# Automatic powder coating gun reciprocator, with gun cabinet and powder feed centre

**Who and why**
- For factories and job coaters who spray hanging parts in a booth and change colour often.
- It replaces hand spraying with an even, repeatable stroke.

**Business**
- 200 systems a year.
- Middle price class: cost matters, but not above uptime.

**Gun movement**
- Four electrostatic guns, each set by hand in place, reach and angle.
- Vertical stroke 1.5 m, up to 0.8 m/s.
- Payload 50 kg at the gun mount.
- Lowest spraying height 0.85 m or less.
- Nozzles at least 0.45 m ahead of the base's front edge.

**Standing in the shop**
- Reciprocator: floor space 0.65 x 0.65 m, height up to 2.8 m, mass up to 250 kg.
- It is pushed to the booth by hand, with no floor anchors.
- It stays upright on a 10° slope with full payload raised.

**Gun cabinet**
- Controllers for eight guns, so that a second machine can follow.
- Within 0.7 x 0.6 x 2.2 m (width, depth, height).

**Powder feed centre**
- Holds 100 litres of powder, feeds eight guns and sieves returned powder.
- Within 1.7 x 1.5 x 2.3 m.
- The powder container comes out for a colour change without tools.

**Must connect to**
- 230 V single phase, one 16 A circuit per unit.
- Compressed air at 6 bar, 10 mm tube.
- Powder hoses of 11 mm bore.
- Cyclone return hose for a 50.8 mm tube.
- Booth extraction duct, 250 mm.
- The gate switch of the booth's fence.

**Environment and safety**
- Indoors, in fine charged powder; motion controls to IP54.
- All exposed metal earthed.
- The load holds when power fails.
- One stop command halts motion, high voltage and powder air.

# The design

## What 50 kg at 0.8 m/s asks of the axis

I allow 15 kg for carriage, bar and guns. Without balance the belt lifts 65 × 9.81 = 638 N, and 1 m/s² adds 65 N. A 0.75 kW motor through a worm of 80% efficiency gives 750 × 0.8 / 0.8 = 750 N at full speed. That leaves 47 N for friction, which is too little.

A 9 kg counterweight changes the sum:

- Static: (50 + 15 − 9) × 9.81 = 549 N.
- Accelerating at 1 m/s²: 549 + 74 = 623 N, leaving 127 N for friction and for speeding up the motor's own rotor.

## Choices that shape the machine

| Question | Chosen | Alternative, and why it loses |
|---|---|---|
| Lift | Toothed belt, 30 mm wide | A 25 mm screw spanning 1.9 m whirls at about 840 rpm; 0.8 m/s would need a lead over 57 mm |
| Balance | 9 kg inside the pillar | Full balance needs 65 kg; at the 66 × 45 mm section that fits, it would be 2.8 m long in a 2.04 m pillar |
| Guide | Polyurethane rollers on a square tube | Recirculating rails need grease, which holds powder |
| Controllers | Two columns of four | One column at 310 mm pitch is 2.48 m high, over the 2.2 m limit |
| Colour change | Hopper rolls out | Fixed in place, it has the sieve beams 164 mm above its lid, and the pumps' 500 mm suction tubes couldn't be drawn out |

## Motor, worm and brake

The pulley has 48 teeth of 8 mm, so one turn moves the belt 384 mm. Full speed is 125 rpm there and 1,875 rpm at the motor through 15:1, so the inverter runs it at 67 Hz. Up to 0.6 m/s the motor holds its full 5.1 N m: 5.1 × 15 × 0.8 / 0.061 = 1,000 N in the belt.

A 15:1 worm doesn't lock itself. A spring-applied 7 N m brake on the motor holds 7 × 15 / 0.061 = 1,700 N, three times the static load. Going down, the load returns at most 549 × 0.8 = 439 W for half the time, so under 220 W on average; the braking resistor is rated 400 W.

Each end has two buffers of 40 J, against an estimated 66 J for a full-speed run. Outer switches trip the safety relay 10 mm ahead of the buffers. Inner ones, 150 mm ahead, let the controller check its count.

## Pillar, carriage and guns

The pillar is an 80 × 80 × 4 mm tube whose outer faces are the track. The payload sits 176 mm ahead of its axis, which makes 86 N m. At the top that bends the pillar by 86,300 × 1,900² / (2 × 210,000 × 1.17 million) = 0.6 mm.

The carriage has eight rollers, each on two ball bearings. The belt pulls 80 mm behind the gun bar, so the payload loads the face rollers, 304 mm apart, with 490 × 80 / 304 = 129 N. Axle holes of 11.5 mm for 10 mm axles let each roller be set against the tube through a cover in the column's back.

A folded carrier reaches round the front cover through two slots, which rubber lips close. With 50 kg shared by four gun positions, the 30 × 3 mm aluminium bar sees 52,200 / 1,565 = 33 MPa at its clamp. Slit clamps let each gun slide and turn. Bar, tubes and clamps stay bare so that they pass the earth on.

## Standing free on four wheels

The front wheels stand directly under the gun bar, so on a level floor the payload has no lever about them. On 10° it overturns with 50 × 9.81 × 2.17 × sin 10° = 185 N m. Ballast of 35 kg (340 N), 377 mm behind those wheels and 46 mm above the floor, adds 340 × (0.377 × cos 10° − 0.046 × sin 10°) = 124 N m of righting moment to that of the machine. A toggle clamp presses on the floor to lock the trolley.

## Powder's way, from cyclone to pumps

Returned powder enters by a pipe at the back, drops through a vibrating sieve and a bellows, and lands in the hopper. Its plan inside is 617 × 477 mm, so 100 litres stand 340 mm deep. The 535 mm between plate and lid leaves room for the fluidised bed to rise.

Eight pumps sit on the lid. Their tops, at 907 mm, pass under the sieve beams at 954 mm. For a colour change one opens two clamps, unplugs two purge hoses and the fluidising hose, and rolls the hopper onto a low trolley. Bellows and vent seal by contact and let go by themselves. Five draw latches free the lid.

## Making 200 a year

Sheet dominates, and 200 sets don't repay press tools. Parts are cut flat and folded, with holes cut before bending.

| Pieces | Material | Process and what it asks |
|---|---|---|
| Plinth, base, carrier | Steel S235 | Laser, brake; plinth and base also welded, with open corners |
| Column covers, enclosures, doors | Steel DC01 | Laser, brake; 1.5 to 2 mm |
| Louvred side panels | Steel DC01 | Punched; one louvre tool, nine hits |
| Pillar | Steel S235 tube | Sawn, drilled, welded to its foot |
| Drive shaft, roller axles | Steel C45 | Turned, then milled |
| Idler axle | 42CrMo4 | Turned, cross holes tapped |
| Roller tyres | TPU | Moulded on aluminium hubs, turned true |
| Bar and gun clamps | Aluminium 6061-T6 | Sawn and milled |
| Gun body, gun holder | PA6, PA6-GF30 | Injection moulded, 800 a year each; tapered walls |
| Nozzle, nozzle nut, powder tube | Acetal | Turned |
| Sieve funnel and cone | Stainless 304 | Spun; round, even wall |
| Hopper and lid | Stainless 304 | Laser, brake, weld |

Motor, reducer, belt, pulleys, bearings, inverter, gun controllers, high-voltage cascades, pumps, valves, latches and castors are bought.

## Cables that follow the guns

Two cable chains hang beside the column. At the lower buffer the moving end is 845 mm below the fixed one. With 333 mm for the bend that takes 1,178 mm; 32 links give 1,184 mm. Gun leads and the carriage's earth wire are routed there; powder hoses and rinsing tubes are laid on site.

Stop buttons and gate switch lie in series before a safety relay. It drops the motor's contactor, closes the brake, and cuts the cabinet's supply to the guns. No software is involved.

## Building and servicing it

1. Bolt base and ballast to the plinth; lower in the gearmotor; fit shaft and pulley.
2. Bolt on the pillar, drop in the counterweight with the belt's middle clamped to it, and lower the finished carriage over the pillar.
3. Fit head and idler, then clamp and tension the belt. The tension screws stay reachable through the cap.
4. Add covers, controls, chains and guns.
5. Weld and coat the feed enclosure empty, then lower in the sieve and roll in the hopper.

## Check against the brief

| Target | Verdict |
|---|---|
| 200 a year | The processes suit it; hours per set and shop capacity are still to be worked out |
| Middle price, uptime first | Not costed: parts and labour must be priced before release. Uptime isn't shown; it needs an endurance run |
| Four guns, set by hand | Met: clamps on bar and tubes |
| 1.5 m stroke | Met, plus 20 mm overrun at each end |
| 0.8 m/s with 50 kg | Not shown yet: 623 of 750 N leaves 127 N; friction and the rotor's share must be calculated against that, then tested |
| Lowest gun 0.85 m | Met: 740 mm |
| Reach 0.45 m | Met: 543 mm |
| Reciprocator 0.65 × 0.65 × 2.8 m | Met at floor level: 541 × 546 mm, and 2,505 mm high; the gun bar, 780 mm long, and the guns reach out above it |
| 250 kg, moved by hand | Estimated 192 kg; to be weighed |
| Upright at 10°, no anchors | Estimated 10.6° forward, 11.5° sideways, with the load on the bar; to be tested |
| Cabinet size, eight controllers | Met: 620 × 528 × 1,940 mm |
| Feed centre size | Met: 1,528 × 1,304 × 2,082 mm |
| 100 litres, eight guns, sieving | Met in volume and pump count; sieve rate to be tested |
| Container out without tools | Needs no tools, but a trolley 85 mm high, which the model lacks and which must be added; the hopper rolls out with its probe and earth leads still attached; the pumps' hoses and air tubes, laid on site, need 0.7 m of slack |
| Supply, air, hose and duct connections | Met for supply (a 10 A breaker in each unit), air, hoses and gate switch; not yet for the duct, whose port is a plain 250 mm hole: the enclosure's back must get a collar |
| IP54 controls | Sealed housing; to be tested |
| Earthed metal | Leads and bare joints provided, except at the feed centre's doors and fascia, which hang on painted hinges and seats and must be bonded before release; resistance to be tested |
| Load holds without power | Met: 1,700 N against 549 N |
| One stop for all | Wired for motion, high voltage and the guns' powder air, to be tested; fluidising and transport air stop only from the feed centre's own button. Before release, a relay there, switched by the same safety relay, must cut the supply of its air valves, which shut without power |

Trade-offs I accept:

- The moving bar has no guard of its own, so the machine must work inside the booth's fence.
- Beside the cabinet, the feed centre's front left doors open only 20° and are then lifted off.
- Light covers are screwed into threads in thin sheet, with about three turns.

## Tipping with heavy guns

If the whole 50 kg hangs out at the guns instead of on the bar, tipping starts at an estimated 7.4°; until the plinth is changed, such a load wants a level floor. Before release, the plinth's front edge and front wheels must come 80 mm forward, which the brief's floor space and reach allow; whether it then stands at 10° with the load at the guns is to be tested. The model still lacks this change, the feed centre's relay that cuts the supply of its air valves, its duct collar, the earth bonds of its doors and fascia, and the hopper's trolley.

design.py (build123d, millimetres) builds the pieces and their assembly, and ends with product, the parts list, where each made piece names the folder of its shop programs. Its other words: bodies: what moves as one, the first standing still; joins: how the copies of a body hold; joints: a tree, each at 0 in the pose drawn; stops: copies that meet at the end of a range; loops: pins that close a linkage; couples: gears, screws, belts and cables; followers: pushed along until they touch; cables: drawn only; order: each copy with the way it comes from, and how far; show: about six seconds of the product at work; bends: pressed aside as the other moves; yearly: how many are made in a year; spec: the ratings, loads, sizes and flows of such a product; drives: what moves each axis; tools: tool points with their payload; unit: two parts of one bought reducer or screw. Part 1 of 8:

FILE: design.py
"""Column reciprocator for four automatic powder guns, with its gun cabinet and powder feed centre."""

import math
from contextlib import contextmanager
from functools import cache

from build123d import *


# ================================================================ Sizes: reciprocator
# x runs along the gun bar, the guns point to -y. Heights count from the floor or from the seat of their sub-assembly.

# Plinth: a skirted trolley, pushed toward the booth by hand and locked on the floor
# It stands free: its ballast keeps it upright on a slope of 10 degrees, with the rated 50 kg on the raised bar
PLINTH_X, PLINTH_FRONT, PLINTH_REAR, PLINTH_H, PLINTH_T = 250, -210, 330, 80, 4
FLOOR_GAP = 6
RIB_X, RIB_T = 222, 10  # wheel ribs
WHEEL_D, WHEEL_W, WHEEL_AXLE, WHEEL_Y = 63, 28, 12, (-172, 292)
BALLAST, BALLAST_Y, BALLAST_T, BALLAST_PLATES, BALLAST_BOLTS = (320, 230), 205, 20, 3, [(0, -65), (0, 65)]
LOCK_Y, LOCK_PLATE_T = -8, 6
LOCK_SCREWS = [(y, z) for y in (22, 44, 66) for z in (31, 57)]
TOGGLE_HOLES, TOGGLE_BASE_T, TOGGLE_AXIS = [(x, y) for x in (68, 96) for y in (-15, 15)], 2.5, 14  # from the plunger's tip

# Base box, on the plinth
BASE_X, BASE_FRONT, BASE_REAR, BASE_H = 220, -120, 300, 190
BASE_MID = (BASE_FRONT + BASE_REAR) / 2
BASE_FLOOR_T, WALL_T, WALL_LIP, DECK_T, COVER_T = 6, 3, 21, 2, 1.5
WALL_H, DECK_INNER = BASE_H - DECK_T, BASE_X - WALL_LIP - 8
BASE_BOLTS = [(x, y) for x in (-175, 175) for y in (-85, 265)]
PANEL_Z = 96
SIDE_PANEL, SIDE_WINDOW, SIDE_SCREWS = (376, 136), (320, 112), [(u, v) for u in (-176, 176) for v in (-52, 52)]
FRONT_PANEL, FRONT_WINDOW, FRONT_SCREWS = (260, 154), (200, 126), [(u, v) for u in (-115, 115) for v in (-63, 63)]
LOUVRE_L, LOUVRE_W, LOUVRE_H, LOUVRE_PITCH, LOUVRE_COUNT = 44, 10, 5, (112, 29), (3, 3)
DECK_SCREWS = [(s * x, y) for s in (1, -1) for x, y in ((115, -107), (207, -107), (207, 42))]
MAINS_GLAND, GATE_SOCKET, LINK_SOCKET, BASE_EARTH = (165, 45), (100, 120), (140, 120), (85, 45)  # in the rear wall
EARTH_STUDS = [(x, 250) for x in (110, 135)]  # on the floor: switchgear, supply
RESISTOR, RESISTOR_AT, RESISTOR_SCREWS = (60, 265, 30), (-183, BASE_MID), [(0, -124), (0, 124)]  # on the floor, in the motor's draught
MOTOR_WINDOW, MOTOR_PORT, MOTOR_NOTCH = (-197, 30, 36), 162, 168  # left, right and lower edge; a longer motor stands out through the port
MOTOR_PANEL, MOTOR_PANEL_SCREWS = (-216, 48, 20), [(x, z) for x in (-207, 39) for z in (29, 178)]

# Column, on the base's deck; two rubber lips close each of the carrier's slots. The gun bar is unguarded, so it works inside the booth's fence
DECK_Z = PLINTH_H + BASE_H
HEIGHT = 2500
COLUMN_H = HEIGHT - DECK_Z
COLUMN_X, COLUMN_FRONT, COLUMN_REAR = 95, -110, 90
SIDE_FRONT, SIDE_RETURN, SIDE_FLANGE = -92, 11.5, 25  # the yellow covers
FRONT_X, FRONT_RETURN = 60, 20  # the black cover
LIP_Y, LIP_T, LIP_PARTED, LIP_CLOSED = -98, 1.5, 95, 135  # the sealing lips' outer face; how far from their middle they are parted, and shut again
COVER_R = 3  # inside the covers' long bends
CAP_T, CAP_SKIRT, BACK_T = 3, 25, 3
BACK_Y = COLUMN_REAR - COVER_T - BACK_T
STRIP_L = COLUMN_H - CAP_SKIRT - 2
SERVICE_Z, SERVICE_WINDOW, SERVICE_COVER = 1300, (100, 900), (134, 940)  # in the back plate, for setting the rollers
SERVICE_SCREWS = [(x, z) for x in (-58, 58) for z in (-450, -150, 150, 450)]
COVER_SCREW_X, COVER_SCREW_Z, CAP_SIDE_SCREW_Y = 44, (14, COLUMN_H - 15), -50
FLANGE_SCREW_X, FLANGE_SCREW_Z = 80, (660, 1040, 1420, 1800, 2170)
HOOD_H, HOOD_T, HOOD_REAR, HOOD_EAVE_FRONT = 130, 2, 240, 60
HOOD_EAVE = (BASE_X - 1, 1.5)
HOOD_PITCH = math.atan2(HOOD_H - HOOD_EAVE[1], HOOD_EAVE[0] - COLUMN_X)
HOOD_SLOPE = math.hypot(HOOD_H - HOOD_EAVE[1], HOOD_EAVE[0] - COLUMN_X)
HOOD_BACK_LEAN = math.atan2(BASE_REAR - 1 - HOOD_REAR, HOOD_H)
GABLE_SKEW = math.atan2(COLUMN_REAR - HOOD_EAVE_FRONT, HOOD_EAVE[0] - COLUMN_X)

# Guide pillar, with the counterweight inside it
PILLAR, PILLAR_WALL, PILLAR_Y, PILLAR_L = 80, 4, 4, 2044  # straightened to 1 mm
FOOT_Z, FOOT_T = 8, 12
FOOT_TOP = DECK_Z + FOOT_Z + FOOT_T
FOOT_BOLTS = [(x, y) for x in (-46, 46) for y in (-68, 64)]
BUFFER_D, BUFFER_H, BUFFER_X, BUFFER_STUD = 40, 40, 66, 20  # each pair takes the 66 J of a run at full speed in 28 mm
HEAD_Z, HEAD_T, HEAD_Y, HEAD_REACH = 2270, 5, (-62, 44), 86
HEAD_H = HEIGHT - CAP_T - HEAD_Z
HEAD_SCREWS, NUT_PLATE = [(PILLAR_Y + y, z) for y in (-22, 22) for z in (27, 49)], (63, 42, 10)
NUT_PLATE_SCREW = (PILLAR_Y, 38)  # keeps the plate in the pillar while its cheek is off
TENSION_X, CAP_SCREWS = 64, [(x, 22) for x in (-68, 68)]

# Drive: frame 80 brake motor, size 50 worm reducer, HTD 8M belt
BELT_PITCH, BELT_W, BELT_LAND, BELT_BACK, BELT_TOOTH = 8, 30, 0.7, 1.5, 3.3
PULLEY_TEETH, PULLEY_FLANGE_D, PULLEY_W, PULLEY_HUB = 48, 128, 38, 14
PULLEY_R = PULLEY_TEETH * BELT_PITCH / (2 * math.pi)
DRIVE_Y, DRIVE_Z, BELT_SPAN = -31, 154, 563 * BELT_PITCH // 2
IDLER_Z = DRIVE_Z + BELT_SPAN
WORM_RATIO, WORM_OFFSET, WORM_FLANGE, WORM_HALF, WORM_SPIGOT, WORM_PCD = 15, 50, 80, 43.5, 70, 85  # NMRV 050
MOTOR_WATTS, WORM_EFFICIENCY, TOP_SPEED = 750, 0.8, 800
MOTOR_FLANGE, MOTOR_PCD, MOTOR_SPIGOT, MOTOR_SHAFT, MOTOR_D, MOTOR_L, MOTOR_BOX = 120, 100, 80, 19, 156, 254, 98  # IEC 80 B14
MOTOR_BOX_Z, MOTOR_GLANDS = -107, ((22, 10, 97), (15, -28, 97))  # diameter, x, y
CHEEK_X, CHEEK_T, CHEEK_RIB_H = 36, 20, 40
CHEEK_H = DECK_Z + FOOT_Z - PLINTH_H - BASE_FLOOR_T
CHEEK_AXIS = (DRIVE_Y, DRIVE_Z - PLINTH_H - BASE_FLOOR_T)
REDUCER_X = -(CHEEK_X + CHEEK_T + WORM_HALF)
SHAFT_D, SHAFT_ENDS, SHAFT_COLLAR, SHAFT_STUB = 25, (-145, 94), (32, PULLEY_W / 2, 54), (10, 112)
KEY_W, KEY_H, KEY_SUNK, KEYS = 8, 7, 4, ((-100, 70), (-6, 40))  # DIN 6885 A, middle and length
UNIT_BOLTS, UNIT_FLANGE_T = 99, 14  # UCFL205
COUPLING_SCREWS = ((5, 5), (3, 25))  # radius of the shaft, place along the coupling
ENCODER_X, ENCODER_PCD, ENCODER_FOOT = 136, 30, [(30, y) for y in (-32, 32)]
SHAFT_PLAY, SEAT_GRIP = 0.01, 0.01  # slip fit of shaft and axle in their bearings; press fit of the outer rings, M7
AXLE_D, AXLE_HALF, IDLER_COLLAR, IDLER_BEARING = 15, 76, 19, (15, 32, 9)  # 6002
IDLER_SHOULDER = PULLEY_W / 2 - IDLER_BEARING[2]

# Carriage, as drawn; its origin lies on the pillar's axis
STROKE, OVERRUN = 1500, 20
BAR_Y, BAR_Z = -172, 1458
CARRIAGE_Z, CARRIAGE_HALF, CARRIAGE_X, CARRIAGE_T, CARRIAGE_REACH = BAR_Z - 140, 180, 44, 4, 84
Z_LOW = FOOT_TOP + BUFFER_H - (CARRIAGE_Z - CARRIAGE_HALF)
Z_HIGH = Z_LOW + STROKE + 2 * OVERRUN
ROLLER_D, ROLLER_W, ROLLER_HUB_D, ROLLER_BORE, ROLLER_BEARING = 38, 50, 31, 22, (10, 26, 8)  # 6000
ROLLER_OFF = (PILLAR + ROLLER_D) / 2
ROLLER_Z, SIDE_ROLLER_Z, EAR_H = 152, 110, 40
ROLLER_SPACER_D, ROLLER_AXLE_L, ROLLER_THREAD, ROLLER_HEAD = 15, 110, 17, (16, 6, 13)  # head: diameter, height, flats
ROLLER_HOLE = 11.5  # each axle is slid until its roller presses on the pillar, then locked
CLAMP_W, CLAMP_H, CLAMP_T, CLAMP_PLATE_T = 62, 64, 8, 5
PLATE_HOLES = [(x, z) for x in (-23, 23) for z in (-16, 16)]
CLAMP_HOLES = [(x, z + s * CLAMP_H / 2) for s in (1, -1) for x, z in PLATE_HOLES]
GROOVE_W, GROOVE_DEPTH = 5, 3.6  # HTD 8M
BLOCK_X, BLOCK_T, BLOCK_Z = 72, 20, 28  # cross block
BLOCK_Y = DRIVE_Y - PULLEY_R + BELT_LAND + CLAMP_T
BLOCK_SCREW_X, BLOCK_SCREW_Z, BLOCK_END_Z = 61, (-10, 55), (-52, 0, 52)
CARRIER_T, CARRIER_Y, CARRIER_TOP = 5, -146, 170
WEIGHT_Z, WEIGHT_W, WEIGHT_L, WEIGHT_T, WEIGHT_PLATES, WEIGHT_CLAMP_Z = 1256, 66, 360, 15, 3, 106  # over 30 mm from foot and nut plates when the buffers touch
WEIGHT_Y = DRIVE_Y + PULLEY_R - BELT_LAND - CLAMP_T
SHOE, SHOE_T = 70.6, 10  # it passes the tube's narrowest bore
SWITCH_X, SWITCH_SCREWS, SWITCH_T = 77, (-13, 13), 5.5
FINAL_LEAD, CHECK_LEAD = 10, 150  # how far ahead of the buffers the switches see the carriage; from full speed it stops in 100
SWITCH_Z = [CARRIAGE_Z - DECK_Z + end + s * (SIDE_ROLLER_Z + EAR_H / 2 - lead) for lead in (FINAL_LEAD, CHECK_LEAD) for s, end in ((-1, Z_LOW), (1, Z_HIGH))]
SWITCH_PORT = (51, 60)  # their cables' way through the back plate

# Gun bar and guns
BAR_D, BAR_WALL, BAR_L = 30, 3, 780
BAR_CLAMP, BAR_CLAMP_HOLES = (50, 60, 25), [(x, z) for x in (-15, 15) for z in (-22.5, 22.5)]
GUN_X = (-343, -133, 133, 343)
TUBE_D, TUBE_WALL, TUBE_RISE, TUBE_Y = 20, 2, 28, (-515, -108)
CROSS_W, CROSS_T, CROSS_Z, SLIT = 30, 44, (-30, 51), 2
CROSS_LOW_SCREW, CROSS_TOP_SCREWS = -22.5, [(y, 44.5) for y in (-11, 11)]
GUN_Y, GUN_RISE, GUN_L, GUN_WALL = -472, 42, 183, 2.5
GUN_ROWS = [(0, 17, 12), (125, 15.7, 11.8), (168, 15.2, 2), (GUN_L, 15, 0.5)]  # along the barrel, radius, drop of the belly
GUN_NOSE, NOSE_D, POWDER_D, POWDER_BORE, FINE = GUN_L + 13, 26, 14, 10, 1.5
ELECTRODE_Z, NOZZLE_Z, NOZZLE_FLANGE, POWDER_TAIL = GUN_NOSE + 2, GUN_NOSE + 6, 24.2, 34
HOLDER_T, HOLDER_D, HOLDER_Z, HOLDER_PIN_Z = 3, 25, (-11, 70), 22
HOLDER_PIN, GUN_INLET = (4, 24), 85  # ISO 8752; where the cable enters the tube, behind the gun
CASCADE_D, CASCADE_DROP, CASCADE_L, CASCADE_SOCKET, GUN_PLUG_END = 15, 16, 112, (8, -14), -42  # its socket is M8, IEC 61076-2-104
NOSE_HOLE, NOSE_HOLE_R, NIPPLE_D, NIPPLE_AT = 1.2, 9.2, 4, (9.5, -10)
LEAD_WAY = [(0, -CASCADE_DROP, CASCADE_L), (0, -NOSE_HOLE_R, CASCADE_L + 40), (0, -NOSE_HOLE_R, ELECTRODE_Z)]  # high voltage
RINSE_WAY = [(*NIPPLE_AT, 6), (NOSE_HOLE_R, 0, 60), (NOSE_HOLE_R, 0, GUN_NOSE)]  # air for the electrode
NOZZLE_TIP, NOZZLE_D, NOZZLE_SLIT, NOZZLE_NUT_L, NUT_D, NUT_BORE = 281, 17.8, (2.5, 14), 65, 30, 18

# Cable chains and their hose troughs
LINK_PITCH, LINK_W, LINK_H, LINK_CHEEK, LINK_FOLD = 37, 56, 35, 7, 32
LINKS_DOWN, LINKS_ROUND, LINKS = 12, 9, 32
CHAIN_X, CHAIN_Z = 137, 1412  # the fixed pin
CHAIN_Y = CARRIER_Y + LINK_H / 2 + LINK_PITCH / math.sin(math.pi / 2 / LINKS_ROUND)
CHAIN_END_SCREWS = [(x, 30) for x in (-11, 11)]
BRACKET_X, BRACKET_H, BRACKET_T, BRACKET_SCREW_X, BRACKET_EARTH_X = 168, 38, 4, 57, 96
TROUGH_T, TROUGH_W, TROUGH_SIDE = 2, 80, 30
TROUGH_CENTRE, TROUGH_R, TROUGH_LEAN, TROUGH_TAIL = (CHAIN_Y + LINK_H / 2 + 92, 1452), 92, 25, (108, 930)
TROUGH_MOUTH = 1426
TROUGH_SCREWS = [(25, 1018), (60, 1018), (56, 1452)]

# Rear housing with the motion control, on the hood: IP54, with a sealed rim, cover and cable entry; filtered air carries off its 50 W at 13 K
HOUSING_Z, HOUSING_D, HOUSING_H, HOUSING_PEAK = DECK_Z + HOOD_H, HOOD_REAR - COLUMN_REAR, 290, 410
HOUSING_SCREW, HOUSING_EARTH, CLIP_AT = (19, 150), (128, 125), (60, 200)  # earth stud and cable clip on the left side
SPONGE, SEAL_GAP, RIM_GAP = 3, 2, 2.2  # sponge rubber seals: free, squeezed under a face, and under the housing's rim
ACCESS_Z, ACCESS_WINDOW, ACCESS_COVER = 118, (144, 188), (182, 226)  # in the back
ACCESS_SCREWS = [(x, z) for x in (-82, 82) for z in (-104, 0, 104)]
FILTER_W, FILTER_HOLE, FILTERS = 80, 68, [(32, -54), (-32, 54)]  # fan and outlet, in the cover
ENTRY_Y, ENTRY_HOLE, ENTRY_PITCH = 104, (140, 22), 10.5  # membrane plate in the hood's top
ENTRIES = {"motor": 8, "resistor": 6, "brake": 4, "cut-out": 3, "gate": 6, "link": 6, **{f"switch {k}": 3.5 for k in range(4)}, "encoder": 5, "mains": 8, "earth": 3}  # from the left
DESK = math.atan2(HOUSING_PEAK - HOUSING_H, HOUSING_D)
MOUNT_T, MOUNT_Z, MOUNT_SCREW_Z = 3, (8, 300), (18, 288)
RAIL_L, RAIL_SCREWS, SHORT_RAIL_L, SHORT_RAIL_SCREWS = 160, (-55, 55), 94, (-27, 27)
RAIL_X, SWITCHGEAR = 39, {72: {"Earth terminal": -41, "Breaker": -16.5, "Contactor": 24.5}, 186: {"Drive supply": -27, "Signal terminals": 8, "Safety relay": 35}}  # by the rail's height
DEVICES = {  # width, height, depth, poles
    "Earth terminal": (12, 60, 48, 1), "Breaker": (36, 85, 70, 2), "Contactor": (45, 80, 86, 4), "Drive supply": (40, 90, 96, 4), "Signal terminals": (28, 70, 56, 4),
    "Safety relay": (22.5, 100, 110, 3), "Gun relay": (16, 76, 62, 2), "Power supply": (35, 90, 58, 4), "Terminal strip": (54, 64, 44, 9), "PLC": (72, 90, 62, 8),
}
INVERTER_AT, INVERTER, INVERTER_BASE, INVERTER_SCREWS = (-50, 125), (72, 112, 142), 5.5, [(x, z) for x in (-28, 28) for z in (-65, 65)]  # 50 free above and below
RESET_AT, STOP_AT, MAIN_SWITCH_AT = [(x, 258) for x in (-55, 0, 55)]  # on the back
DISPLAY_V, DISPLAY_HOLES, DISPLAY_WINDOW, KEYPAD_V = 108, [(u, v) for u in (-44, 44) for v in (-32.5, 32.5)], (72, 40), 38  # up the desk
BOARD, BOARD_V, BOARD_T, BOARD_STAND = (136, 96), 88, 1.6, 22  # the board's y runs down the desk
BOARD_HOLES = [(0, 42), *[(x, y) for x in (-62, 62) for y in (-42, 42)]]
PLUGS = {"supply": (-48, 42), "encoder": (-22, 42), "limits": (16, 42), "inverter": (34, 42), "coil": (49, 42), "stop": (62, 22), "brake": (62, 6), "release": (62, -10), "start": (-36.5, 42), "display": (22, -41), "keypad": (-22, -41)}

# Metric fasteners: coarse pitch, clearance hole, across flats of nut and bolt
# Covers and light fittings are tapped in the sheet, which gives them about three turns; what carries load has a nut or a thick plate
# The screws of drive, pillar, head, counterweight, carriage and sieve go in with thread lock
PITCH = {3: 0.5, 4: 0.7, 5: 0.8, 6: 1, 8: 1.25, 10: 1.5, 12: 1.75, 16: 2}
CLEAR = {3: 3.4, 4: 4.5, 5: 5.5, 6: 6.6, 8: 9, 10: 11, 12: 13.5, 16: 17.5}
FLATS = {3: 5.5, 4: 7, 5: 8, 6: 10, 8: 13, 10: 16, 12: 18, 16: 24}
CLINCH = {4: (5.4, 7.9, 2), 5: (6.4, 8.7, 2), 6: (8.7, 11, 4)}  # shank, body, height
PANEL_HOLE = 22.3  # IEC 60947-5-1 pilot devices
STANDOFF_D, DISPLAY_STAND = 4.2, 10
STUD_FLANGE, PLUG_L = 0.8, 36  # weld stud; round plug GX16
GROMMET_SIZES = {10: (7, 14, 2, TUBE_WALL), 14: (10, 18, 2, BACK_T), 16: (12, 21, 2, 2), 30: (24, 37, 2.2, 2)}  # by hole: bore, flange, its thickness, panel

# ================================================================ Sizes: gun cabinet and feed centre
# Each has its own origin on the floor under the middle of its front; they stand in a row, turned to the operator.
ROW_TURN, CABINET_AT, FEED_AT = 30, (880, -265), (2090, -225)
UNIT_T, DOOR_LIP = 2, 20
LATCH, LATCH_BODY, LATCH_SCREWS, LATCH_REACH = (36, 120), (26, 84), [(0, -51), (0, 51)], 79
TONGUE_Z, TONGUE_T, KEEPER_T, DOOR_STOP_V = DOOR_LIP + 1, 3, 8, 140
MANIFOLD_SCREWS, FILTER_SCREWS = [(-100, 0), (100, 0)], [(-28, 0), (28, 0)]
REGULATOR_HOLE, GAUGE_NECK = 30.5, {63: 54, 50: 42}
AIR_PORT, AIR_PORT_Z = (13.157, 1.337), -21  # G1/4, ISO 228: diameter and pitch

# Gun cabinet
CAB_X, CAB_OPEN, CAB_D, CAB_FOOT, CAB_H, CAB_RAIL, CAB_SILL = 310, 271, 450, 88, 1852, 45, 520
CAB_MID = CAB_FOOT + CAB_H / 2
CAB_FOOT_W, CAB_FOOT_T, CAB_TOE = 65, 3, 40  # the toes keep it standing at 10 degrees with its door open
CAB_BACK_SCREWS = [(x, z) for x in (-297, 297) for z in (-870, -290, 290, 870)]
CAB_RAIL_AT, CAB_MANIFOLD_AT, CAB_FILTER_AT, CAB_GLAND_AT, CAB_INLET_AT = (-150, -620), (120, -560), (160, -680), (-150, -820), (250, -680)  # on the back
CAB_GUN_SOCKETS, CAB_LINK_SOCKETS, CAB_TUBE_ENTRIES = [(32 * k - 104, -790) for k in range(8)], [(-250, -820), (-210, -820)], [(10, -870), (175, -870)]
CAB_DOOR_Z, CAB_DOOR_X, CAB_PIVOT = (CAB_FOOT + CAB_RAIL + 2, CAB_SILL - 2), CAB_OPEN - 2, (-258, 11)
CONTROLLERS = [(x, 782 + 310 * k) for k in range(4) for x in (-137, 137)]
BEZEL, BEZEL_H, BEZEL_SCREWS, CONTROLLER_SCREWS = 260, 18, [(-114, 0), (114, 0)], [(u, v) for u in (-92, 92) for v in (-112, 112)]
CONTROLLER, FACE, SCREEN = (200, 236, 220), (160, 218), ((-43, 22), (-58, 82))
AIR_Z, CAB_GAUGE_X, CAB_SWITCH_X, CAB_LAMP_X = 573, -174, 87, 178

# Feed centre
FEED_X, FEED_D, FEED_H, FEED_FLOOR, FEED_PAN, FEED_RETURN, FEED_SEAM = 750, 1200, 2080, 85, 30, 30, 1165
FEED_TOP = FEED_H - UNIT_T
BAY_X, BAY_D = 525, 900
FEED_FEET, FOOT_PAD_T = [(x, y) for x in (-605, 605) for y in (60, 1140)], 12
FOOT_PAD, FRAME_TUBE, FRAME_Y = 70, (50, 25), (82, 272, 462, 680)  # under the floor: a runner at each side of the pads, and beams across the bay
RUNNER_X = [FEED_FEET[-1][0] + s * (FOOT_PAD + FRAME_TUBE[0]) / 2 for s in (-1, 1)]
RUNNER_L, FLOOR_BEAM_L = FEED_D - 6, 2 * RUNNER_X[0] - FRAME_TUBE[0]
SIDE_DOORS = {"Lower side door": (FEED_FLOOR + 4, FEED_SEAM - 1), "Upper side door": (FEED_SEAM + 1, FEED_TOP - 3)}
SIDE_HINGE_Z = {"Lower side door": (255, 1030), "Upper side door": (1305, 1965)}
SIDE_SWING, REAR_SWING, FRONT_SWING = {"Lower side door": 147, "Upper side door": 203}, 203, 20  # to the blow gun, the pillar, the back and the cabinet
SIDE_DOOR_W, SIDE_DOOR_T = FEED_D - 2 * FEED_RETURN - 4, 1.5
MULLION_W, MULLION_RIB = 100, (32, 20)  # on the left it parts the doors in two: the rear halves open clear of the cabinet, on filter, manifolds and valves
HALF_DOOR_W = (SIDE_DOOR_W - MULLION_W) / 2 - 2
BULLET_D, BULLET_L, BULLET_PIN, BULLET_AT = 14, 80, (8, 29), (FEED_X + 7, FEED_RETURN + 1)  # weld-on hinge, over the gap between door and post
GAUGE_X, REGULATOR_X, GAUGE_Z = -678, -602, [1590 - 77 * k for k in range(4)]
SWITCH_ROW_X, SWITCH_ROW_Z = 660, [1703 - 113 * k for k in range(4)]
NAMEPLATE, NAMEPLATE_AT, PEG_AT = (163, 120), (-654, 2010), (655, 1068)
GRILLE, GRILLE_PITCH, GRILLE_HOLE, GRILLE_COUNT, GRILLE_Z = (490, 220), 15, 12, (29, 13), 1304
GRILLE_SCREWS = [(x, z) for x in (-233, 233) for z in (-90, 90)]
BAY_PORT, BAY_PORTS, SIDE_PORTS = 24, [(x, z) for x in (-465, 465) for z in (1386, 1503)], [(530, z) for z in (1386, 1503)]
DUCT, DUCT_Z, DUCT_PORT, DUCT_PORT_Z = (540, 540), 1444, 250, 1564  # from the grille up to the booth's extraction
FEED_RAIL_AT, FEED_MANIFOLD_AT, FEED_FILTER_AT = (420, 1620), (770, 1620), (770, 1450)  # inside the pillars
FEED_ENTRY, AIR_OUTLETS = (BAY_X + 100, FEED_FLOOR + 100), [(y, 245) for y in (500, 555, 610)]  # mains on the right of the back, air on the left
FEED_LINK_SOCKET, VALVES_AT, VALVE_PITCH, VALVE_SCREWS = (FEED_ENTRY[0] + 55, FEED_ENTRY[1]), (770, 1040), 24, [(-56, 0), (56, 0)]
PURGE_PORT = (110, 886)  # a quick coupling on each wall of the bay blows a row of pumps through
PURGE_AT = (770, 880)  # their manifold, in the left pillar
HEADER_KNEE, HEADER_FOOT, HEADER_LIP, HEADER_SCREW_X = 2003, (90, 1760), 25, (-440, 0, 440)
HEADER_LEAN = math.atan2(HEADER_FOOT[0], HEADER_KNEE - HEADER_FOOT[1])
SCREEN_PLATE, SCREEN_PLATE_SCREWS = (315, 235), [(u, v) for u in (-148, 148) for v in (-107, 107)]
TOUCH, TOUCH_BODY, TOUCH_GLASS, TOUCH_SCREWS = (230, 172), (196, 138), (168, 104), [(u, v) for u in (-107, 107) for v in (-78, 78)]
LAMP_Y, LAMP_L, LAMP_SCREWS, HOSE_OUTLET, LAMP_INLET = 390, 770, [(-300, 0), (300, 0)], (480, 130), (420, 390)
CABLE_PORTS = [(LAMP_Y, HEADER_KNEE - 100), (480, 1080)]
FASCIA_Z, FASCIA_Y, HATCH_X, HATCH_TOP, HATCH_HINGE_Z = (965, 1195), (-4, 36), 190, 1140, (995, 1098)
HINGE_W, HINGE_T, HINGE_BARREL, HINGE_SPLIT, HINGE_SCREWS = 40, 5, 11, 4.8, [(12.5, v) for v in (-12.5, 12.5)]  # torque hinge; the screws of one leaf
BOLT_TIP = (495, 990)
SEAT_W, SEAT_T, SEAT_PIN_Y = 30, 3, 14  # the fascia hangs on four screw heads
FASCIA_LIP, FASCIA_LIP_RAMP, FASCIA_LIP_T = (730, 12), 95, 3  # it keeps spilt powder on the shelf
SHELF_Z, SHELF_HOLE, SIEVE_Y = 1192, 660, 430
FRESH_PORT, FRESH_PORT_AT = 30, (-494, 80)  # the way up to the sieve for a hose of fresh powder
BEAM, BEAM_Y, TABLE_Z, TABLE, TABLE_T = 40, (-200, 200), 1000, 560, 6
MOUNT_H, MOUNT_PCD, CRADLE_T, VIBRATOR_Y, VIBRATOR_SCREWS = 50, 480, 8, -345, [(-50, 0), (50, 0)]
SIEVE_T, SIEVE_R, SIEVE_RIM, SIEVE_Z, SCREEN_T, KNOB_PCD, KNOB_ANGLES = 1.5, 280, 305, 1130, 4, 588, (25, 155, 205, 335, 90, 270)
SIEVE_RING_T, SIEVE_RING_R = 4, SIEVE_R + 4  # the rings stiffen both rims
CONE_Z = SCREEN_T + 2 * SEAL_GAP
FUNNEL_WALL, FUNNEL_DEPTH, OUTLET_D, OUTLET_L, SPIN_R = 25, 120, 63.5, 130, 3
CONE_H, NECK_D, NECK_H, NECK_PORTS, ELBOW_D, ELBOW_R = 150, 104, 125, (45, 95), 50.8, 68
PORT = (12, 16, 40)  # bore, diameter, length
HOSE_TURN, HOSE_NOTCH = 54, (350, 80)  # the blue hose leaves the elbow so far toward the front, and drops through a bay in the shelf's opening: radius, width
RECOVERY_AT, RECOVERY_L, RECOVERY_END = (-440, 1022), 400, 50  # its pipe through both walls, for the hose from the booth's cyclone

# A welded bracket is bolted to each wall of the bay: a rail that guides the hopper, a coupling to blow hoses through, and a post for the hopper's clamp
WALL_PLATE_Y, WALL_PLATE_Z, WALL_PLATE_T, WALL_BOLTS = (25, 170), (545, 845), 4, [(45, 600), (45, 700), (45, 785), (135, 822)]
WALL_PLATE_X = BAY_X - WALL_PLATE_T
SIDE_RAIL, RAIL_Y, RAIL_Z, RAIL_T = (100, 40), (70, 610), 577, 3
RAIL_TOP = RAIL_Z + SIDE_RAIL[1] / 2
RAIL_FOOT, RAIL_FOOT_Y, RAIL_FOOT_BOLTS = (50, 120), 580, [(0, -44), (0, 44)]
COUPLING_BOX, COUPLING_Y, COUPLING_Z = (50, 80), (103, 160), 648
COUPLING_X = WALL_PLATE_X - COUPLING_BOX[0] / 2
CLAMP_POST, POST_PLATE_T, HOPPER_CLAMP_AT = 80, 6, (105, 752)
STAY_W, STAY_T, STAY_LEAN, STAY_AT = 10, 8, 17, (430, 78)
STAY_H = HOPPER_CLAMP_AT[1] - CLAMP_POST / 2 - RAIL_TOP

# Swing-arm toggle clamp: along its base, and out from it
SWING_HOLES, SWING_BASE, SWING_T, SWING_BAR = [(x, y) for x in (-17, 17) for y in (-19, 19)], (52, 52), 3, 14
SWING_LAYERS = (4, 7.1)  # half the width of the link, and of arm and handle
HANDLE_PIVOT, ARM_PIVOT, ARM_TAIL = Vector(18, 36), Vector(-24, 48), Vector(-24, 26)
HANDLE_LEAN, HANDLE_CRANK, HANDLE_THROW, SWING_GRIP = 11, 16, 55, (13, 72)  # shut, the link's pin stands 0.7 past the dead centre
SPINDLE_X, SPINDLE_Z, PAD_R, PAD_SQUEEZE = -86, (30, 96), 8, 0.5
RAMP_ANGLE, RAMP_Y, RAMP_H = 15, (-20, 18), 40  # the pad bears on a slant, and draws the hopper into its guides

GUIDE_PLAY, GUIDE_MOUTH = 4, (70, 80)  # guides on the rails take the hopper's rear corners
HOPPER, HOPPER_Y, HOPPER_T, HOPPER_FLANGE, HOPPER_FLANGE_T = (620, 480), 295, 1.5, 22, 4
CASTOR_H, AIR_BOX_H, AIR_BOX_INLET, POROUS_T, HOPPER_TOP, LID_SKIRT = 100, 58, (-160, 29), 6, 790, 35
LID_HALF = [side / 2 + 2 * HOPPER_T + 0.2 for side in HOPPER]
HOPPER_SEAM = FEED_FLOOR + CASTOR_H + AIR_BOX_H + HOPPER_FLANGE_T
HOPPER_WALL_H = HOPPER_TOP - HOPPER_T - SEAL_GAP - HOPPER_SEAM - POROUS_T - HOPPER_FLANGE_T
HOPPER_BOLTS = [(x, s * (HOPPER[1] / 2 + 12)) for s in (1, -1) for x in (-300, -150, 0, 150, 300)] + [(s * (HOPPER[0] / 2 + 12), y) for s in (1, -1) for y in (-80, 80)]
CASTORS, PUMPS, PROBE_AT = [(x, y) for x in (-255, 255) for y in (-190, 190)], [(x, y) for x in (-185, 185) for y in (-180, -90, 0, 90)], (-90, 170)
CATCH_X, CATCH_Z, HOOK_Z, HANDLE_Y, HANDLE_POST, HANDLE = 205, 665, 769, -25, (50, 32), (270, 110, 36)  # the handle stands over the lid's centre of mass
SIDE_CATCH_Y = -135
CATCH_PIVOT, BAIL_PIN, BAIL_WIRE, CATCH_THROW = (36, 9), (12, 7.7), 4, 90  # up the latch and out from the wall: the bail pulls inside the pivot, past the dead centre
BAIL_L = HOOK_Z - 10 + BAIL_WIRE / 2 - CATCH_Z - BAIL_PIN[0]
FILLER_D, FILLER_AT = 125, (0, -163)  # under the fascia's hatch
PUMP_BLOCK, PUMP_AIR_Z, PUMP_PURGE, PUMP_OUTLET_Z = (32, 36), 36, (24, 52), 104  # the purge ports: to front and rear, and up
PLATE_RIB_X, PLATE_RIB_L, PLATE_RIB_T, PLATE_SCREW_Y = (-155, 0, 155), 420, 3, (-130, 0, 130)  # under the fluidising plate; the air passes their ends
PLATE_SCREWS = [(x, y) for x in PLATE_RIB_X for y in PLATE_SCREW_Y]
RELIEF_AT, INLET_AT = (75, AIR_BOX_H / 2), (0, SIEVE_Y - HOPPER_Y)
VENT_D, VENT_AT, VENT_BEND, VENT_DUCT_Y, DUCT_SPIGOT_L = 38, (105, 180), 57, 1060, 40  # the lid's vent docks on a plate, from which a hose leads to the duct
VENT_PORT, DOCK_W, DOCK_T, DOCK_Y = (VENT_AT[0], HOPPER_TOP + VENT_BEND), 70, 4, SIEVE_Y + BEAM_Y[1] - BEAM / 2
VENT_SPIGOT_L = DOCK_Y - DOCK_T - SEAL_GAP - HOPPER_Y - VENT_AT[1] - VENT_BEND
SLEEVE_Z = (HOPPER_TOP - 0.5, SIEVE_Z - FUNNEL_DEPTH - OUTLET_L + 22)
HOPPER_TRAVEL, LID_LIFT = 700, 550


# ================================================================ Sketches and features that the pieces share
CUT = Mode.SUBTRACT
WAY = {"X": (1, 0, 0), "Y": (0, 1, 0), "Z": (0, 0, 1)}
UP, DOWN, RIGHT, LEFT, REAR, FRONT = (0, 0, 1), (0, 0, -1), (1, 0, 0), (-1, 0, 0), (0, 1, 0), (0, -1, 0)
MIDDLE = [(0, 0)]


def outline(points, r=0):
    """A polygon, its corners rounded by r."""
    with BuildSketch() as sketch:
        Polygon(*points, align=None)
        if r:
            fillet(sketch.vertices(), r)
    return sketch.sketch


def panes(points, w, h, r=0):
    """Rectangles about the points, their corners rounded by r."""
    with BuildSketch() as sketch, Locations(*points):
        RectangleRounded(w, h, r) if r else Rectangle(w, h)
    return sketch.sketch


def pane(us, vs, r=0):
    """A rectangle between two pairs of edges."""
    return panes([(sum(us) / 2, sum(vs) / 2)], abs(us[1] - us[0]), abs(vs[1] - vs[0]), r)


def discs(points, d):
    with BuildSketch() as sketch, Locations(*points):
        Circle(d / 2)
    return sketch.sketch


def slots(points, length, w, angle=0):
    with BuildSketch() as sketch, Locations(*points):
        SlotOverall(length, w, rotation=angle)
    return sketch.sketch


def hexagon(flats, at=(0, 0)):
    with BuildSketch() as sketch, Locations(at):
        RegularPolygon(flats / 2, 6, major_radius=False)
    return sketch.sketch


def strap(a, b, w):
    """A bar with round ends, from one pin to another."""
    return slots([(a + b) / 2], (b - a).length + w, w, math.degrees(math.atan2((b - a).Y, (b - a).X)))


def polar(r, angle):
    return Vector(r, 0).rotate(Axis.Z, angle)


def box_section(w, h):
    """Rectangular tube with a wall of 2."""
    return panes(MIDDLE, w, h, 4) - panes(MIDDLE, w - 4, h - 4, 2)


def bent(path, t, r=None):
    """The section of a bent sheet: one face follows the path, the metal lies to its left, inside radius r."""
    points = [Vector(*p) for p in path]
    ways = [(b - a).normalized() for a, b in zip(points, points[1:])]
    lefts = [Vector(-w.Y, w.X) for w in [ways[0], *ways, ways[-1]]]
    other = [p + (m + n) * (t / (1 + m.dot(n))) for p, m, n in zip(points, lefts, lefts[1:])]
    with BuildSketch() as sketch:
        Polygon(*points, *other[::-1], align=None)
        for p, q, a, b in zip(points[1:], other[1:], ways, ways[1:]):
            inner, outer = (q, p) if a.cross(b).Z > 0 else (p, q)
            fillet(sketch.vertices().sort_by_distance(inner)[0], r or t)
            fillet(sketch.vertices().sort_by_distance(outer)[0], (r or t) + t)
    return sketch.sketch


def grid(pitch, count, at=(0, 0)):
    return [(at[0] + (i - (count[0] - 1) / 2) * pitch[0], at[1] + (k - (count[1] - 1) / 2) * pitch[1]) for i in range(count[0]) for k in range(count[1])]


def ring(d, count, start=45, at=(0, 0)):
    return [(at[0] + d / 2 * math.cos(a), at[1] + d / 2 * math.sin(a)) for a in (math.radians(start + 360 * k / count) for k in range(count))]


def moved(points, du, dv):
    return [(u + du, v + dv) for u, v in points]


def push(sketch, axis, start, end, mode=Mode.ADD):
    """Extrudes a sketch along X (drawn in y, z), Y (x, z), Z (x, y) or a plane's normal, from start to end."""
    plane = {"X": Plane.YZ.offset(start), "Y": Plane.XZ.offset(-start), "Z": Plane.XY.offset(start)}[axis] if isinstance(axis, str) else axis.offset(start)
    way = Vector(WAY[axis]) if isinstance(axis, str) else axis.z_dir
    extrude(plane * sketch, amount=abs(end - start), dir=way * math.copysign(1, end - start), mode=mode)


def block(xs, ys, zs, mode=Mode.ADD):
    push(pane(xs, ys), "Z", *zs, mode)


def rod(d, axis, start, end, at=(0, 0)):
    push(discs([at], d), axis, start, end)


def drill(points, d, axis, start, end):
    push(discs(points, d), axis, start, end, CUT)


def tap(points, d, axis, mouth, depth):
    """Blind tapped holes; the core runs on for three pitches. A negative depth goes down the axis."""
    drill(points, d, axis, mouth, mouth + depth)
    drill(points, round(d - PITCH[d], 1), axis, mouth, mouth + depth + math.copysign(3 * PITCH[d], depth))


def spin(profile, mode=Mode.ADD):
    """Revolves (radius, z) points, or a sketch, about z."""
    revolve(Plane.XZ * (profile if isinstance(profile, Sketch) else outline(profile)), Axis.Z, mode=mode)


def tray(us, vs, t, depths, plane=Plane.XY):
    """A sheet whose outer face lies on the plane, with flanges folded up at its low u, high u, low v and high v edges."""
    with BuildPart() as sheet:
        for axis, span, across, own, others in (("Y", us, vs, depths[:2], depths[2:]), ("X", vs, us, depths[2:], depths[:2])):
            path = [(span[0], own[0])] * bool(own[0]) + [(span[0], 0), (span[1], 0)] + [(span[1], own[1])] * bool(own[1])
            if any(own):
                push(bent(path, t), axis, across[0] + 2 * t * bool(others[0]), across[1] - 2 * t * bool(others[1]))
            for edge, inward, depth in zip(span, (t, -t), own):
                if depth and any(others):  # the flanges meet corner to corner
                    push(pane((edge, edge + inward), (2 * t, depth)), axis, across[0] + (t + 0.2) * bool(others[0]), across[1] - (t + 0.2) * bool(others[1]))
    add(plane * sheet.part)


def facing(origin, way, across=None):
    """A plane at the origin that looks the given way."""
    return Plane(origin=origin, x_dir=across or (REAR if abs(way[0]) > 0.9 else RIGHT), z_dir=way)


def on(origin, way, across=None):
    return facing(origin, way, across).location


# ================================================================ Standard parts
def socket_screw(d, length, head):
    with BuildPart() as screw:
        spin([(0, -length), (d / 2 - 0.5, -length), (d / 2, 0.5 - length), (d / 2, 0), *head, (0, head[-1][1])])
        push(hexagon({3: 2, 4: 2.5, 5: 3, 6: 4, 8: 5}[d] + (head[-1][1] == d) * (0.5 if d < 5 else 1)), "Z", head[-1][1] * 0.42, head[-1][1], CUT)
    return screw.part


@cache
def make_cap_screw(d, length):  # ISO 4762
    r = {3: 5.5, 4: 7, 5: 8.5, 6: 10, 8: 13}[d] / 2
    return socket_screw(d, length, [(r, 0), (r, d - 0.5), (r - 0.5, d)])


@cache
def make_button_screw(d, length):  # ISO 7380
    r, k = {3: 5.7, 4: 7.6, 5: 9.5, 6: 10.5, 8: 14}[d] / 2, 0.55 * d
    return socket_screw(d, length, [(r, 0), (r, 0.15 * k), (0.8 * r, 0.62 * k), (0.45 * r, k)])


@cache
def make_countersunk_screw(d, length):  # ISO 10642
    k = 0.62 * d
    with BuildPart() as screw:
        spin([(0, -length), (d / 2 - 0.5, -length), (d / 2, 0.5 - length), (d / 2, -k), (d / 2 + k, 0), (0, 0)])
        push(hexagon(0.625 * d), "Z", -0.8 * k, 0, CUT)
    return screw.part


@cache
def make_bolt(d, length):  # ISO 4017
    with BuildPart() as bolt:
        spin([(0, -length), (d / 2 - 0.6, -length), (d / 2, 0.6 - length), (d / 2, 0), (0, 0)])
        push(hexagon(FLATS[d]), "Z", 0, {5: 3.5, 6: 4, 8: 5.3, 10: 6.4, 12: 7.5}[d])
    return bolt.part


@cache
def make_set_screw(d, length):  # ISO 4026
    with BuildPart() as screw:
        spin([(0, -length), (d / 2 - 1, -length), (d / 2, 1 - length), (d / 2, 0), (0, 0)])
        push(hexagon(d / 2), "Z", -d / 2, 0, CUT)
    return screw.part


@cache
def make_nut(d, insert=0):  # ISO 4032; with a nylon insert, ISO 7040
    h = {4: 3.2, 5: 4.7, 6: 5.2, 8: 6.8, 10: 8.4, 12: 10.8, 16: 14.8}[d]
    with BuildPart() as nut:
        push(hexagon(FLATS[d]), "Z", 0, h)
        if insert:
            rod(0.9 * FLATS[d], "Z", h, h + insert)
        drill(MIDDLE, d, "Z", 0, h + insert)
    return nut.part


@cache
def make_ring(bore, d, length):  # washers and bearing rings
    with BuildPart() as part:
        spin(pane((bore / 2, d / 2), (0, length)))
    return part.part


def make_inner_ring(bore, d, w):
    return make_ring(bore, bore + 0.32 * (d - bore), w)


def make_outer_ring(bore, d, w):
    return make_ring(bore + 0.32 * (d - bore) + 0.1, d, w)


@cache
def make_clinch_nut(d):
    shank, body, h = CLINCH[d]
    with BuildPart() as nut:
        spin([(d / 2, -0.9), (shank / 2, -0.9), (shank / 2, 0), (body / 2, 0), (body / 2, h), (d / 2, h)])
    return nut.part


@cache
def make_key(length):  # DIN 6885 A
    with BuildPart() as key:
        push(slots(MIDDLE, length, KEY_W), "Z", 0, KEY_H)
    return key.part


def make_grommet(hole):  # with a tapered lip; the panel's face is z = 0
    bore, flange, lip, t = GROMMET_SIZES[hole]
    with BuildPart() as grommet:
        spin([(bore / 2, -t - lip), (hole / 2 - 0.5, -t - lip), (hole / 2 + 0.8, -t), (hole / 2, -t), (hole / 2, 0), (flange / 2, 0), (flange / 2, lip), (bore / 2, lip)])
    return grommet.part


def make_buffer_stud():
    with BuildPart() as stud:
        spin([(0, -BUFFER_STUD), (4, -BUFFER_STUD), (4, 0), (BUFFER_D / 2, 0), (BUFFER_D / 2, 2), (0, 2)])
    return stud.part


def make_buffer_rubber():
    with BuildPart() as rubber:
        rod(BUFFER_D, "Z", 2, BUFFER_H)
        fillet(rubber.edges().sort_by(Axis.Z)[-1], 4)
    return rubber.part


def make_toggle_body():
    """Push-pull toggle clamp: the plunger lies along x, its tip at x = 0, the base on z = 0."""
    with BuildPart() as body:
        push(pane((60, 104), (-21, 21), 3), "Z", 0, TOGGLE_BASE_T)
        push(outline([(60, TOGGLE_BASE_T), (104, TOGGLE_BASE_T), (104, 22), (60, 22)]), "Y", -9, 9)
        drill([(0, TOGGLE_AXIS)], 10.1, "X", 60, 104)
        drill(TOGGLE_HOLES, CLEAR[5], "Z", 0, TOGGLE_BASE_T)
    return body.part


def make_toggle_lever():
    with BuildPart() as lever:
        rod(10, "X", 8, 110, (0, TOGGLE_AXIS))
        rod(20, "X", 0, 8, (0, TOGGLE_AXIS))  # pad
        push(hexagon(14, (0, TOGGLE_AXIS)), "X", 14, 20)
        push(outline([(104.5, 9), (114, 9), (122, 22), (122, 34), (80, 31), (80, 22.5), (104.5, 22.5)]), "Y", -6, 6)
        rod(7, "Y", -9, 9, (88, 27))
        rod(7, "Y", -9, 9, (110, 20))
    return lever.part


def make_toggle_grip():
    with BuildPart() as grip:
        push(pane((-11, 11), (21, 35), 5), "X", 122, 178)
        chamfer(grip.faces().sort_by(Axis.X)[-1].edges(), 4)
    return grip.part


@cache
def make_pilot_bezel():
    """Bezel and M22 barrel of a pilot device; the panel's face is z = 0."""
    with BuildPart() as bezel:
        spin([(0, -12), (11, -12), (11, 0), (15, 0), (15, 7), (13, 9), (0, 9)])
    return bezel.part


def make_contact_block():  # with its ring nut, on the panel's back
    with BuildPart() as contacts:
        rod(29, "Z", 0, 14)
        push(panes(MIDDLE, 22, 34, 2), "Z", 14, 44)
        drill(MIDDLE, 22, "Z", 0, 13)
    return contacts.part


@cache
def make_lock_nut(d, wall=2.5, h=5):  # for the fine threads of panel fittings
    with BuildPart() as nut:
        push(hexagon(d + 2 * wall), "Z", 0, h)
        drill(MIDDLE, d, "Z", 0, h)
    return nut.part


def make_stop_head():
    with BuildPart() as head:
        spin([(0, 9), (10, 9), (10, 20), (20, 22), (20, 33), (15, 38), (0, 39)])
    return head.part


def make_selector_knob():
    with BuildPart() as knob:
        rod(23, "Z", 9, 13)
        push(slots(MIDDLE, 28, 8, 135), "Z", 13, 25)
    return knob.part


def make_reset_button():
    with BuildPart() as button:
        rod(22, "Z", 9, 11)
    return button.part


def make_weld_stud():  # ISO 13918, M5 x 10
    with BuildPart() as stud:
        spin([(0, 0), (3.25, 0), (3.25, STUD_FLANGE), (2.5, STUD_FLANGE), (2.5, 10), (0, 10)])
    return stud.part


def make_entry_plate(sizes):  # it snaps into 2 mm sheet, whose face is z = 0; its membranes grip the cables
    w, h = ENTRY_HOLE
    with BuildPart() as plate:
        push(panes(MIDDLE, w + 8, h + 8, 8), "Z", 0, 3)
        push(panes(MIDDLE, w, h, 4), "Z", -2, 0)
        push(panes(MIDDLE, w + 1.6, h + 1.6, 4.8), "Z", -4, -2)
        for at, d in zip(grid((ENTRY_PITCH, 0), (len(sizes), 1)), sizes):
            drill([at], d, "Z", -4, 3)
    return plate.part


def make_cable_gland():  # M20
    with BuildPart() as gland:
        spin([(0, -10), (10, -10), (10, 6), (12, 7), (12, 20), (8, 27), (0, 27)])
        push(hexagon(25), "Z", 0, 6.5)
        drill(MIDDLE, 9, "Z", -10, 27)
    return gland.part


def make_din_rail(length, screws):
    """Top-hat rail 35 x 7.5, EN 60715, along x on z = 0."""
    with BuildPart() as rail:
        push(outline([(-17.5, 7.5), (-17.5, 6.5), (-13.5, 6.5), (-13.5, 0), (13.5, 0), (13.5, 6.5), (17.5, 6.5), (17.5, 7.5), (12.5, 7.5), (12.5, 1), (-12.5, 1), (-12.5, 7.5)]), "X", -length / 2, length / 2)
        drill([(x, 0) for x in screws], CLEAR[4], "Z", 0, 1)
    return rail.part


def make_rail_device(w, h, d, poles):
    """A device that clips on the rail: w along it, h across, d above the plate, with screw terminals at both ends."""
    with BuildPart() as device:
        push(outline([(-h / 2, 3), (h / 2, 3), (h / 2, d - 18), (22, d - 18), (22, d), (-22, d), (-22, d - 18), (-h / 2, d - 18)]), "X", -w / 2, w / 2)
        push(outline([(-17.5, 7.5), (-17.5, 6.5), (-16, 6.5), (-16, 3), (16, 3), (16, 6.5), (17.5, 6.5), (17.5, 7.5)]), "X", -w / 2, w / 2, CUT)
        drill(grid((w / poles, h - 14), (poles, 2)), 5, "Z", d - 24, d - 18)
        push(panes(MIDDLE, w - 8, 12), "Z", d, d + 3)
    return device.part


# ================================================================ Plinth
def make_plinth():
    skirt = PLINTH_H - FLOOR_GAP
    with BuildPart() as plinth:
        tray((-PLINTH_X, PLINTH_X), (-PLINTH_REAR, -PLINTH_FRONT), PLINTH_T, (skirt,) * 4, facing((0, 0, PLINTH_H), DOWN))
        drill(BASE_BOLTS + moved(BALLAST_BOLTS, 0, BALLAST_Y), CLEAR[8], "Z", PLINTH_H - PLINTH_T, PLINTH_H)
        drill(LOCK_SCREWS, CLEAR[6], "X", PLINTH_X - PLINTH_T, PLINTH_X)
    return plinth.part


def make_wheel_rib():
    with BuildPart() as rib:
        push(pane((PLINTH_FRONT + 10, PLINTH_REAR - 10), (12, PLINTH_H - PLINTH_T)), "X", 0, RIB_T)
        drill([(y, WHEEL_D / 2) for y in WHEEL_Y], 10, "X", 0, RIB_T)
    return rib.part


def make_ballast_plate():
    with BuildPart() as plate:
        push(panes(MIDDLE, *BALLAST, 5), "Z", -BALLAST_T, 0)
        drill(BALLAST_BOLTS, CLEAR[8], "Z", -BALLAST_T, 0)
    return plate.part


def make_wheel():
    with BuildPart() as wheel:
        rod(WHEEL_D, "Z", 0, WHEEL_W)
        fillet(wheel.edges().filter_by(GeomType.CIRCLE), 3)
        drill(MIDDLE, WHEEL_AXLE + 0.1, "Z", 0, WHEEL_W)
    return wheel.part

def make_wheel_axle():  # ISO 7379 shoulder screw
    with BuildPart() as axle:
        spin([(0, -16), (5, -16), (5, 0), (WHEEL_AXLE / 2, 0), (WHEEL_AXLE / 2, 30), (9, 30), (9, 39), (0, 39)])
        push(hexagon(6), "Z", 34, 39, CUT)
    return axle.part


def make_lock_plate():
    with BuildPart() as plate:
        push(outline([(LOCK_Y - 26, 18), (80, 18), (80, 70), (LOCK_Y + 26, 70), (LOCK_Y + 26, 108), (LOCK_Y - 26, 108)], 4), "X", 0, LOCK_PLATE_T)
        drill(LOCK_SCREWS, CLEAR[6], "X", 0, LOCK_PLATE_T)
        drill([(LOCK_Y + v, u) for u, v in TOGGLE_HOLES], 5, "X", 0, LOCK_PLATE_T)
    return plate.part


# ================================================================ Base box
def make_base_floor():
    with BuildPart() as floor:
        push(pane((WALL_T - BASE_X, BASE_X - WALL_T), (BASE_FRONT + WALL_T, BASE_REAR - WALL_T)), "Z", 0, BASE_FLOOR_T)
        drill(BASE_BOLTS + moved(BALLAST_BOLTS, 0, BALLAST_Y), CLEAR[8], "Z", 0, BASE_FLOOR_T)
        drill([*moved(ENCODER_FOOT, ENCODER_X, DRIVE_Y), *moved(RESISTOR_SCREWS, *RESISTOR_AT), *EARTH_STUDS], 5, "Z", 0, BASE_FLOOR_T)
    return floor.part


def make_base_side():
    with BuildPart() as wall:
        push(bent([(BASE_X, 0), (BASE_X, WALL_H), (BASE_X - WALL_LIP, WALL_H)], WALL_T), "Y", BASE_FRONT + WALL_T, BASE_REAR - WALL_T)
        push(panes([(BASE_MID, PANEL_Z)], *SIDE_WINDOW, 8), "X", BASE_X - WALL_T, BASE_X, CUT)
        drill(moved(SIDE_SCREWS, BASE_MID, PANEL_Z), 5, "X", BASE_X - WALL_T, BASE_X)
        drill([(x, y) for x, v in DECK_SCREWS[1:3] for y in (v, 2 * BASE_MID - v)], 5, "Z", WALL_H - WALL_T, WALL_H)  # one piece for both sides
    return wall.part


def make_base_front():
    lip = BASE_X - WALL_LIP - 0.5
    with BuildPart() as wall:
        push(bent([(BASE_FRONT + WALL_LIP, WALL_H), (BASE_FRONT, WALL_H), (BASE_FRONT, 0)], WALL_T), "X", -lip, lip)
        push(pane((-BASE_X, BASE_X), (0, WALL_H - 2 * WALL_T)), "Y", BASE_FRONT, BASE_FRONT + WALL_T)
        push(panes([(0, PANEL_Z)], *FRONT_WINDOW, 8), "Y", BASE_FRONT, BASE_FRONT + WALL_T, CUT)
        drill(moved(FRONT_SCREWS, 0, PANEL_Z), 5, "Y", BASE_FRONT, BASE_FRONT + WALL_T)
        drill(DECK_SCREWS[::3], 5, "Z", WALL_H - WALL_T, WALL_H)
    return wall.part


def make_base_rear():
    left, right, sill = MOTOR_WINDOW
    with BuildPart() as wall:
        push(pane((-BASE_X, BASE_X), (0, WALL_H)), "Y", -WALL_T, 0)
        push(pane((0, DECK_INNER - 0.5), (0, BASE_H - 0.5)), "Y", -WALL_T, 0)  # up to the hood
        push(pane((left, right), (sill, 2 * BASE_H), 8), "Y", -WALL_T, 0, CUT)
        drill(MOTOR_PANEL_SCREWS, 5, "Y", -WALL_T, 0)
        drill([MAINS_GLAND], 20.2, "Y", -WALL_T, 0)
        drill([GATE_SOCKET, LINK_SOCKET], 16.2, "Y", -WALL_T, 0)
    return wall.part


def make_motor_panel():  # the fan draws its air through the port
    left, right, foot = MOTOR_PANEL
    with BuildPart() as panel:
        push(pane((left, right), (foot, BASE_H), 3), "Y", 0, COVER_T)
        drill([(REDUCER_X, DRIVE_Z + WORM_OFFSET - PLINTH_H)], MOTOR_PORT, "Y", 0, COVER_T)
        drill(MOTOR_PANEL_SCREWS, CLEAR[5], "Y", 0, COVER_T)
    return panel.part


def louvre(x, y, z):
    """The room under a louvre's hood: open toward -y, its foot at height z."""
    a, b, w = LOUVRE_L / 2, LOUVRE_L / 2 - LOUVRE_H, LOUVRE_W / 2
    corners = [(-a, -w, 0), (a, -w, 0), (a, w, 0), (-a, w, 0), (-b, -w, LOUVRE_H), (b, -w, LOUVRE_H)]
    faces = [Face(Wire.make_polygon([corners[k] for k in loop])) for loop in ((3, 2, 1, 0), (0, 1, 5, 4), (1, 2, 5), (2, 3, 4, 5), (3, 0, 4))]
    return Pos(x, y, z) * Solid(Shell(faces))


def make_side_panel():
    with BuildPart() as panel:
        push(panes(MIDDLE, *SIDE_PANEL), "Z", 0, COVER_T)
        drill(SIDE_SCREWS, CLEAR[5], "Z", 0, COVER_T)
        add([louvre(x, y, COVER_T) for x, y in grid(LOUVRE_PITCH, LOUVRE_COUNT)])
        add([louvre(x, y, 0) for x, y in grid(LOUVRE_PITCH, LOUVRE_COUNT)], mode=CUT)
    return panel.part
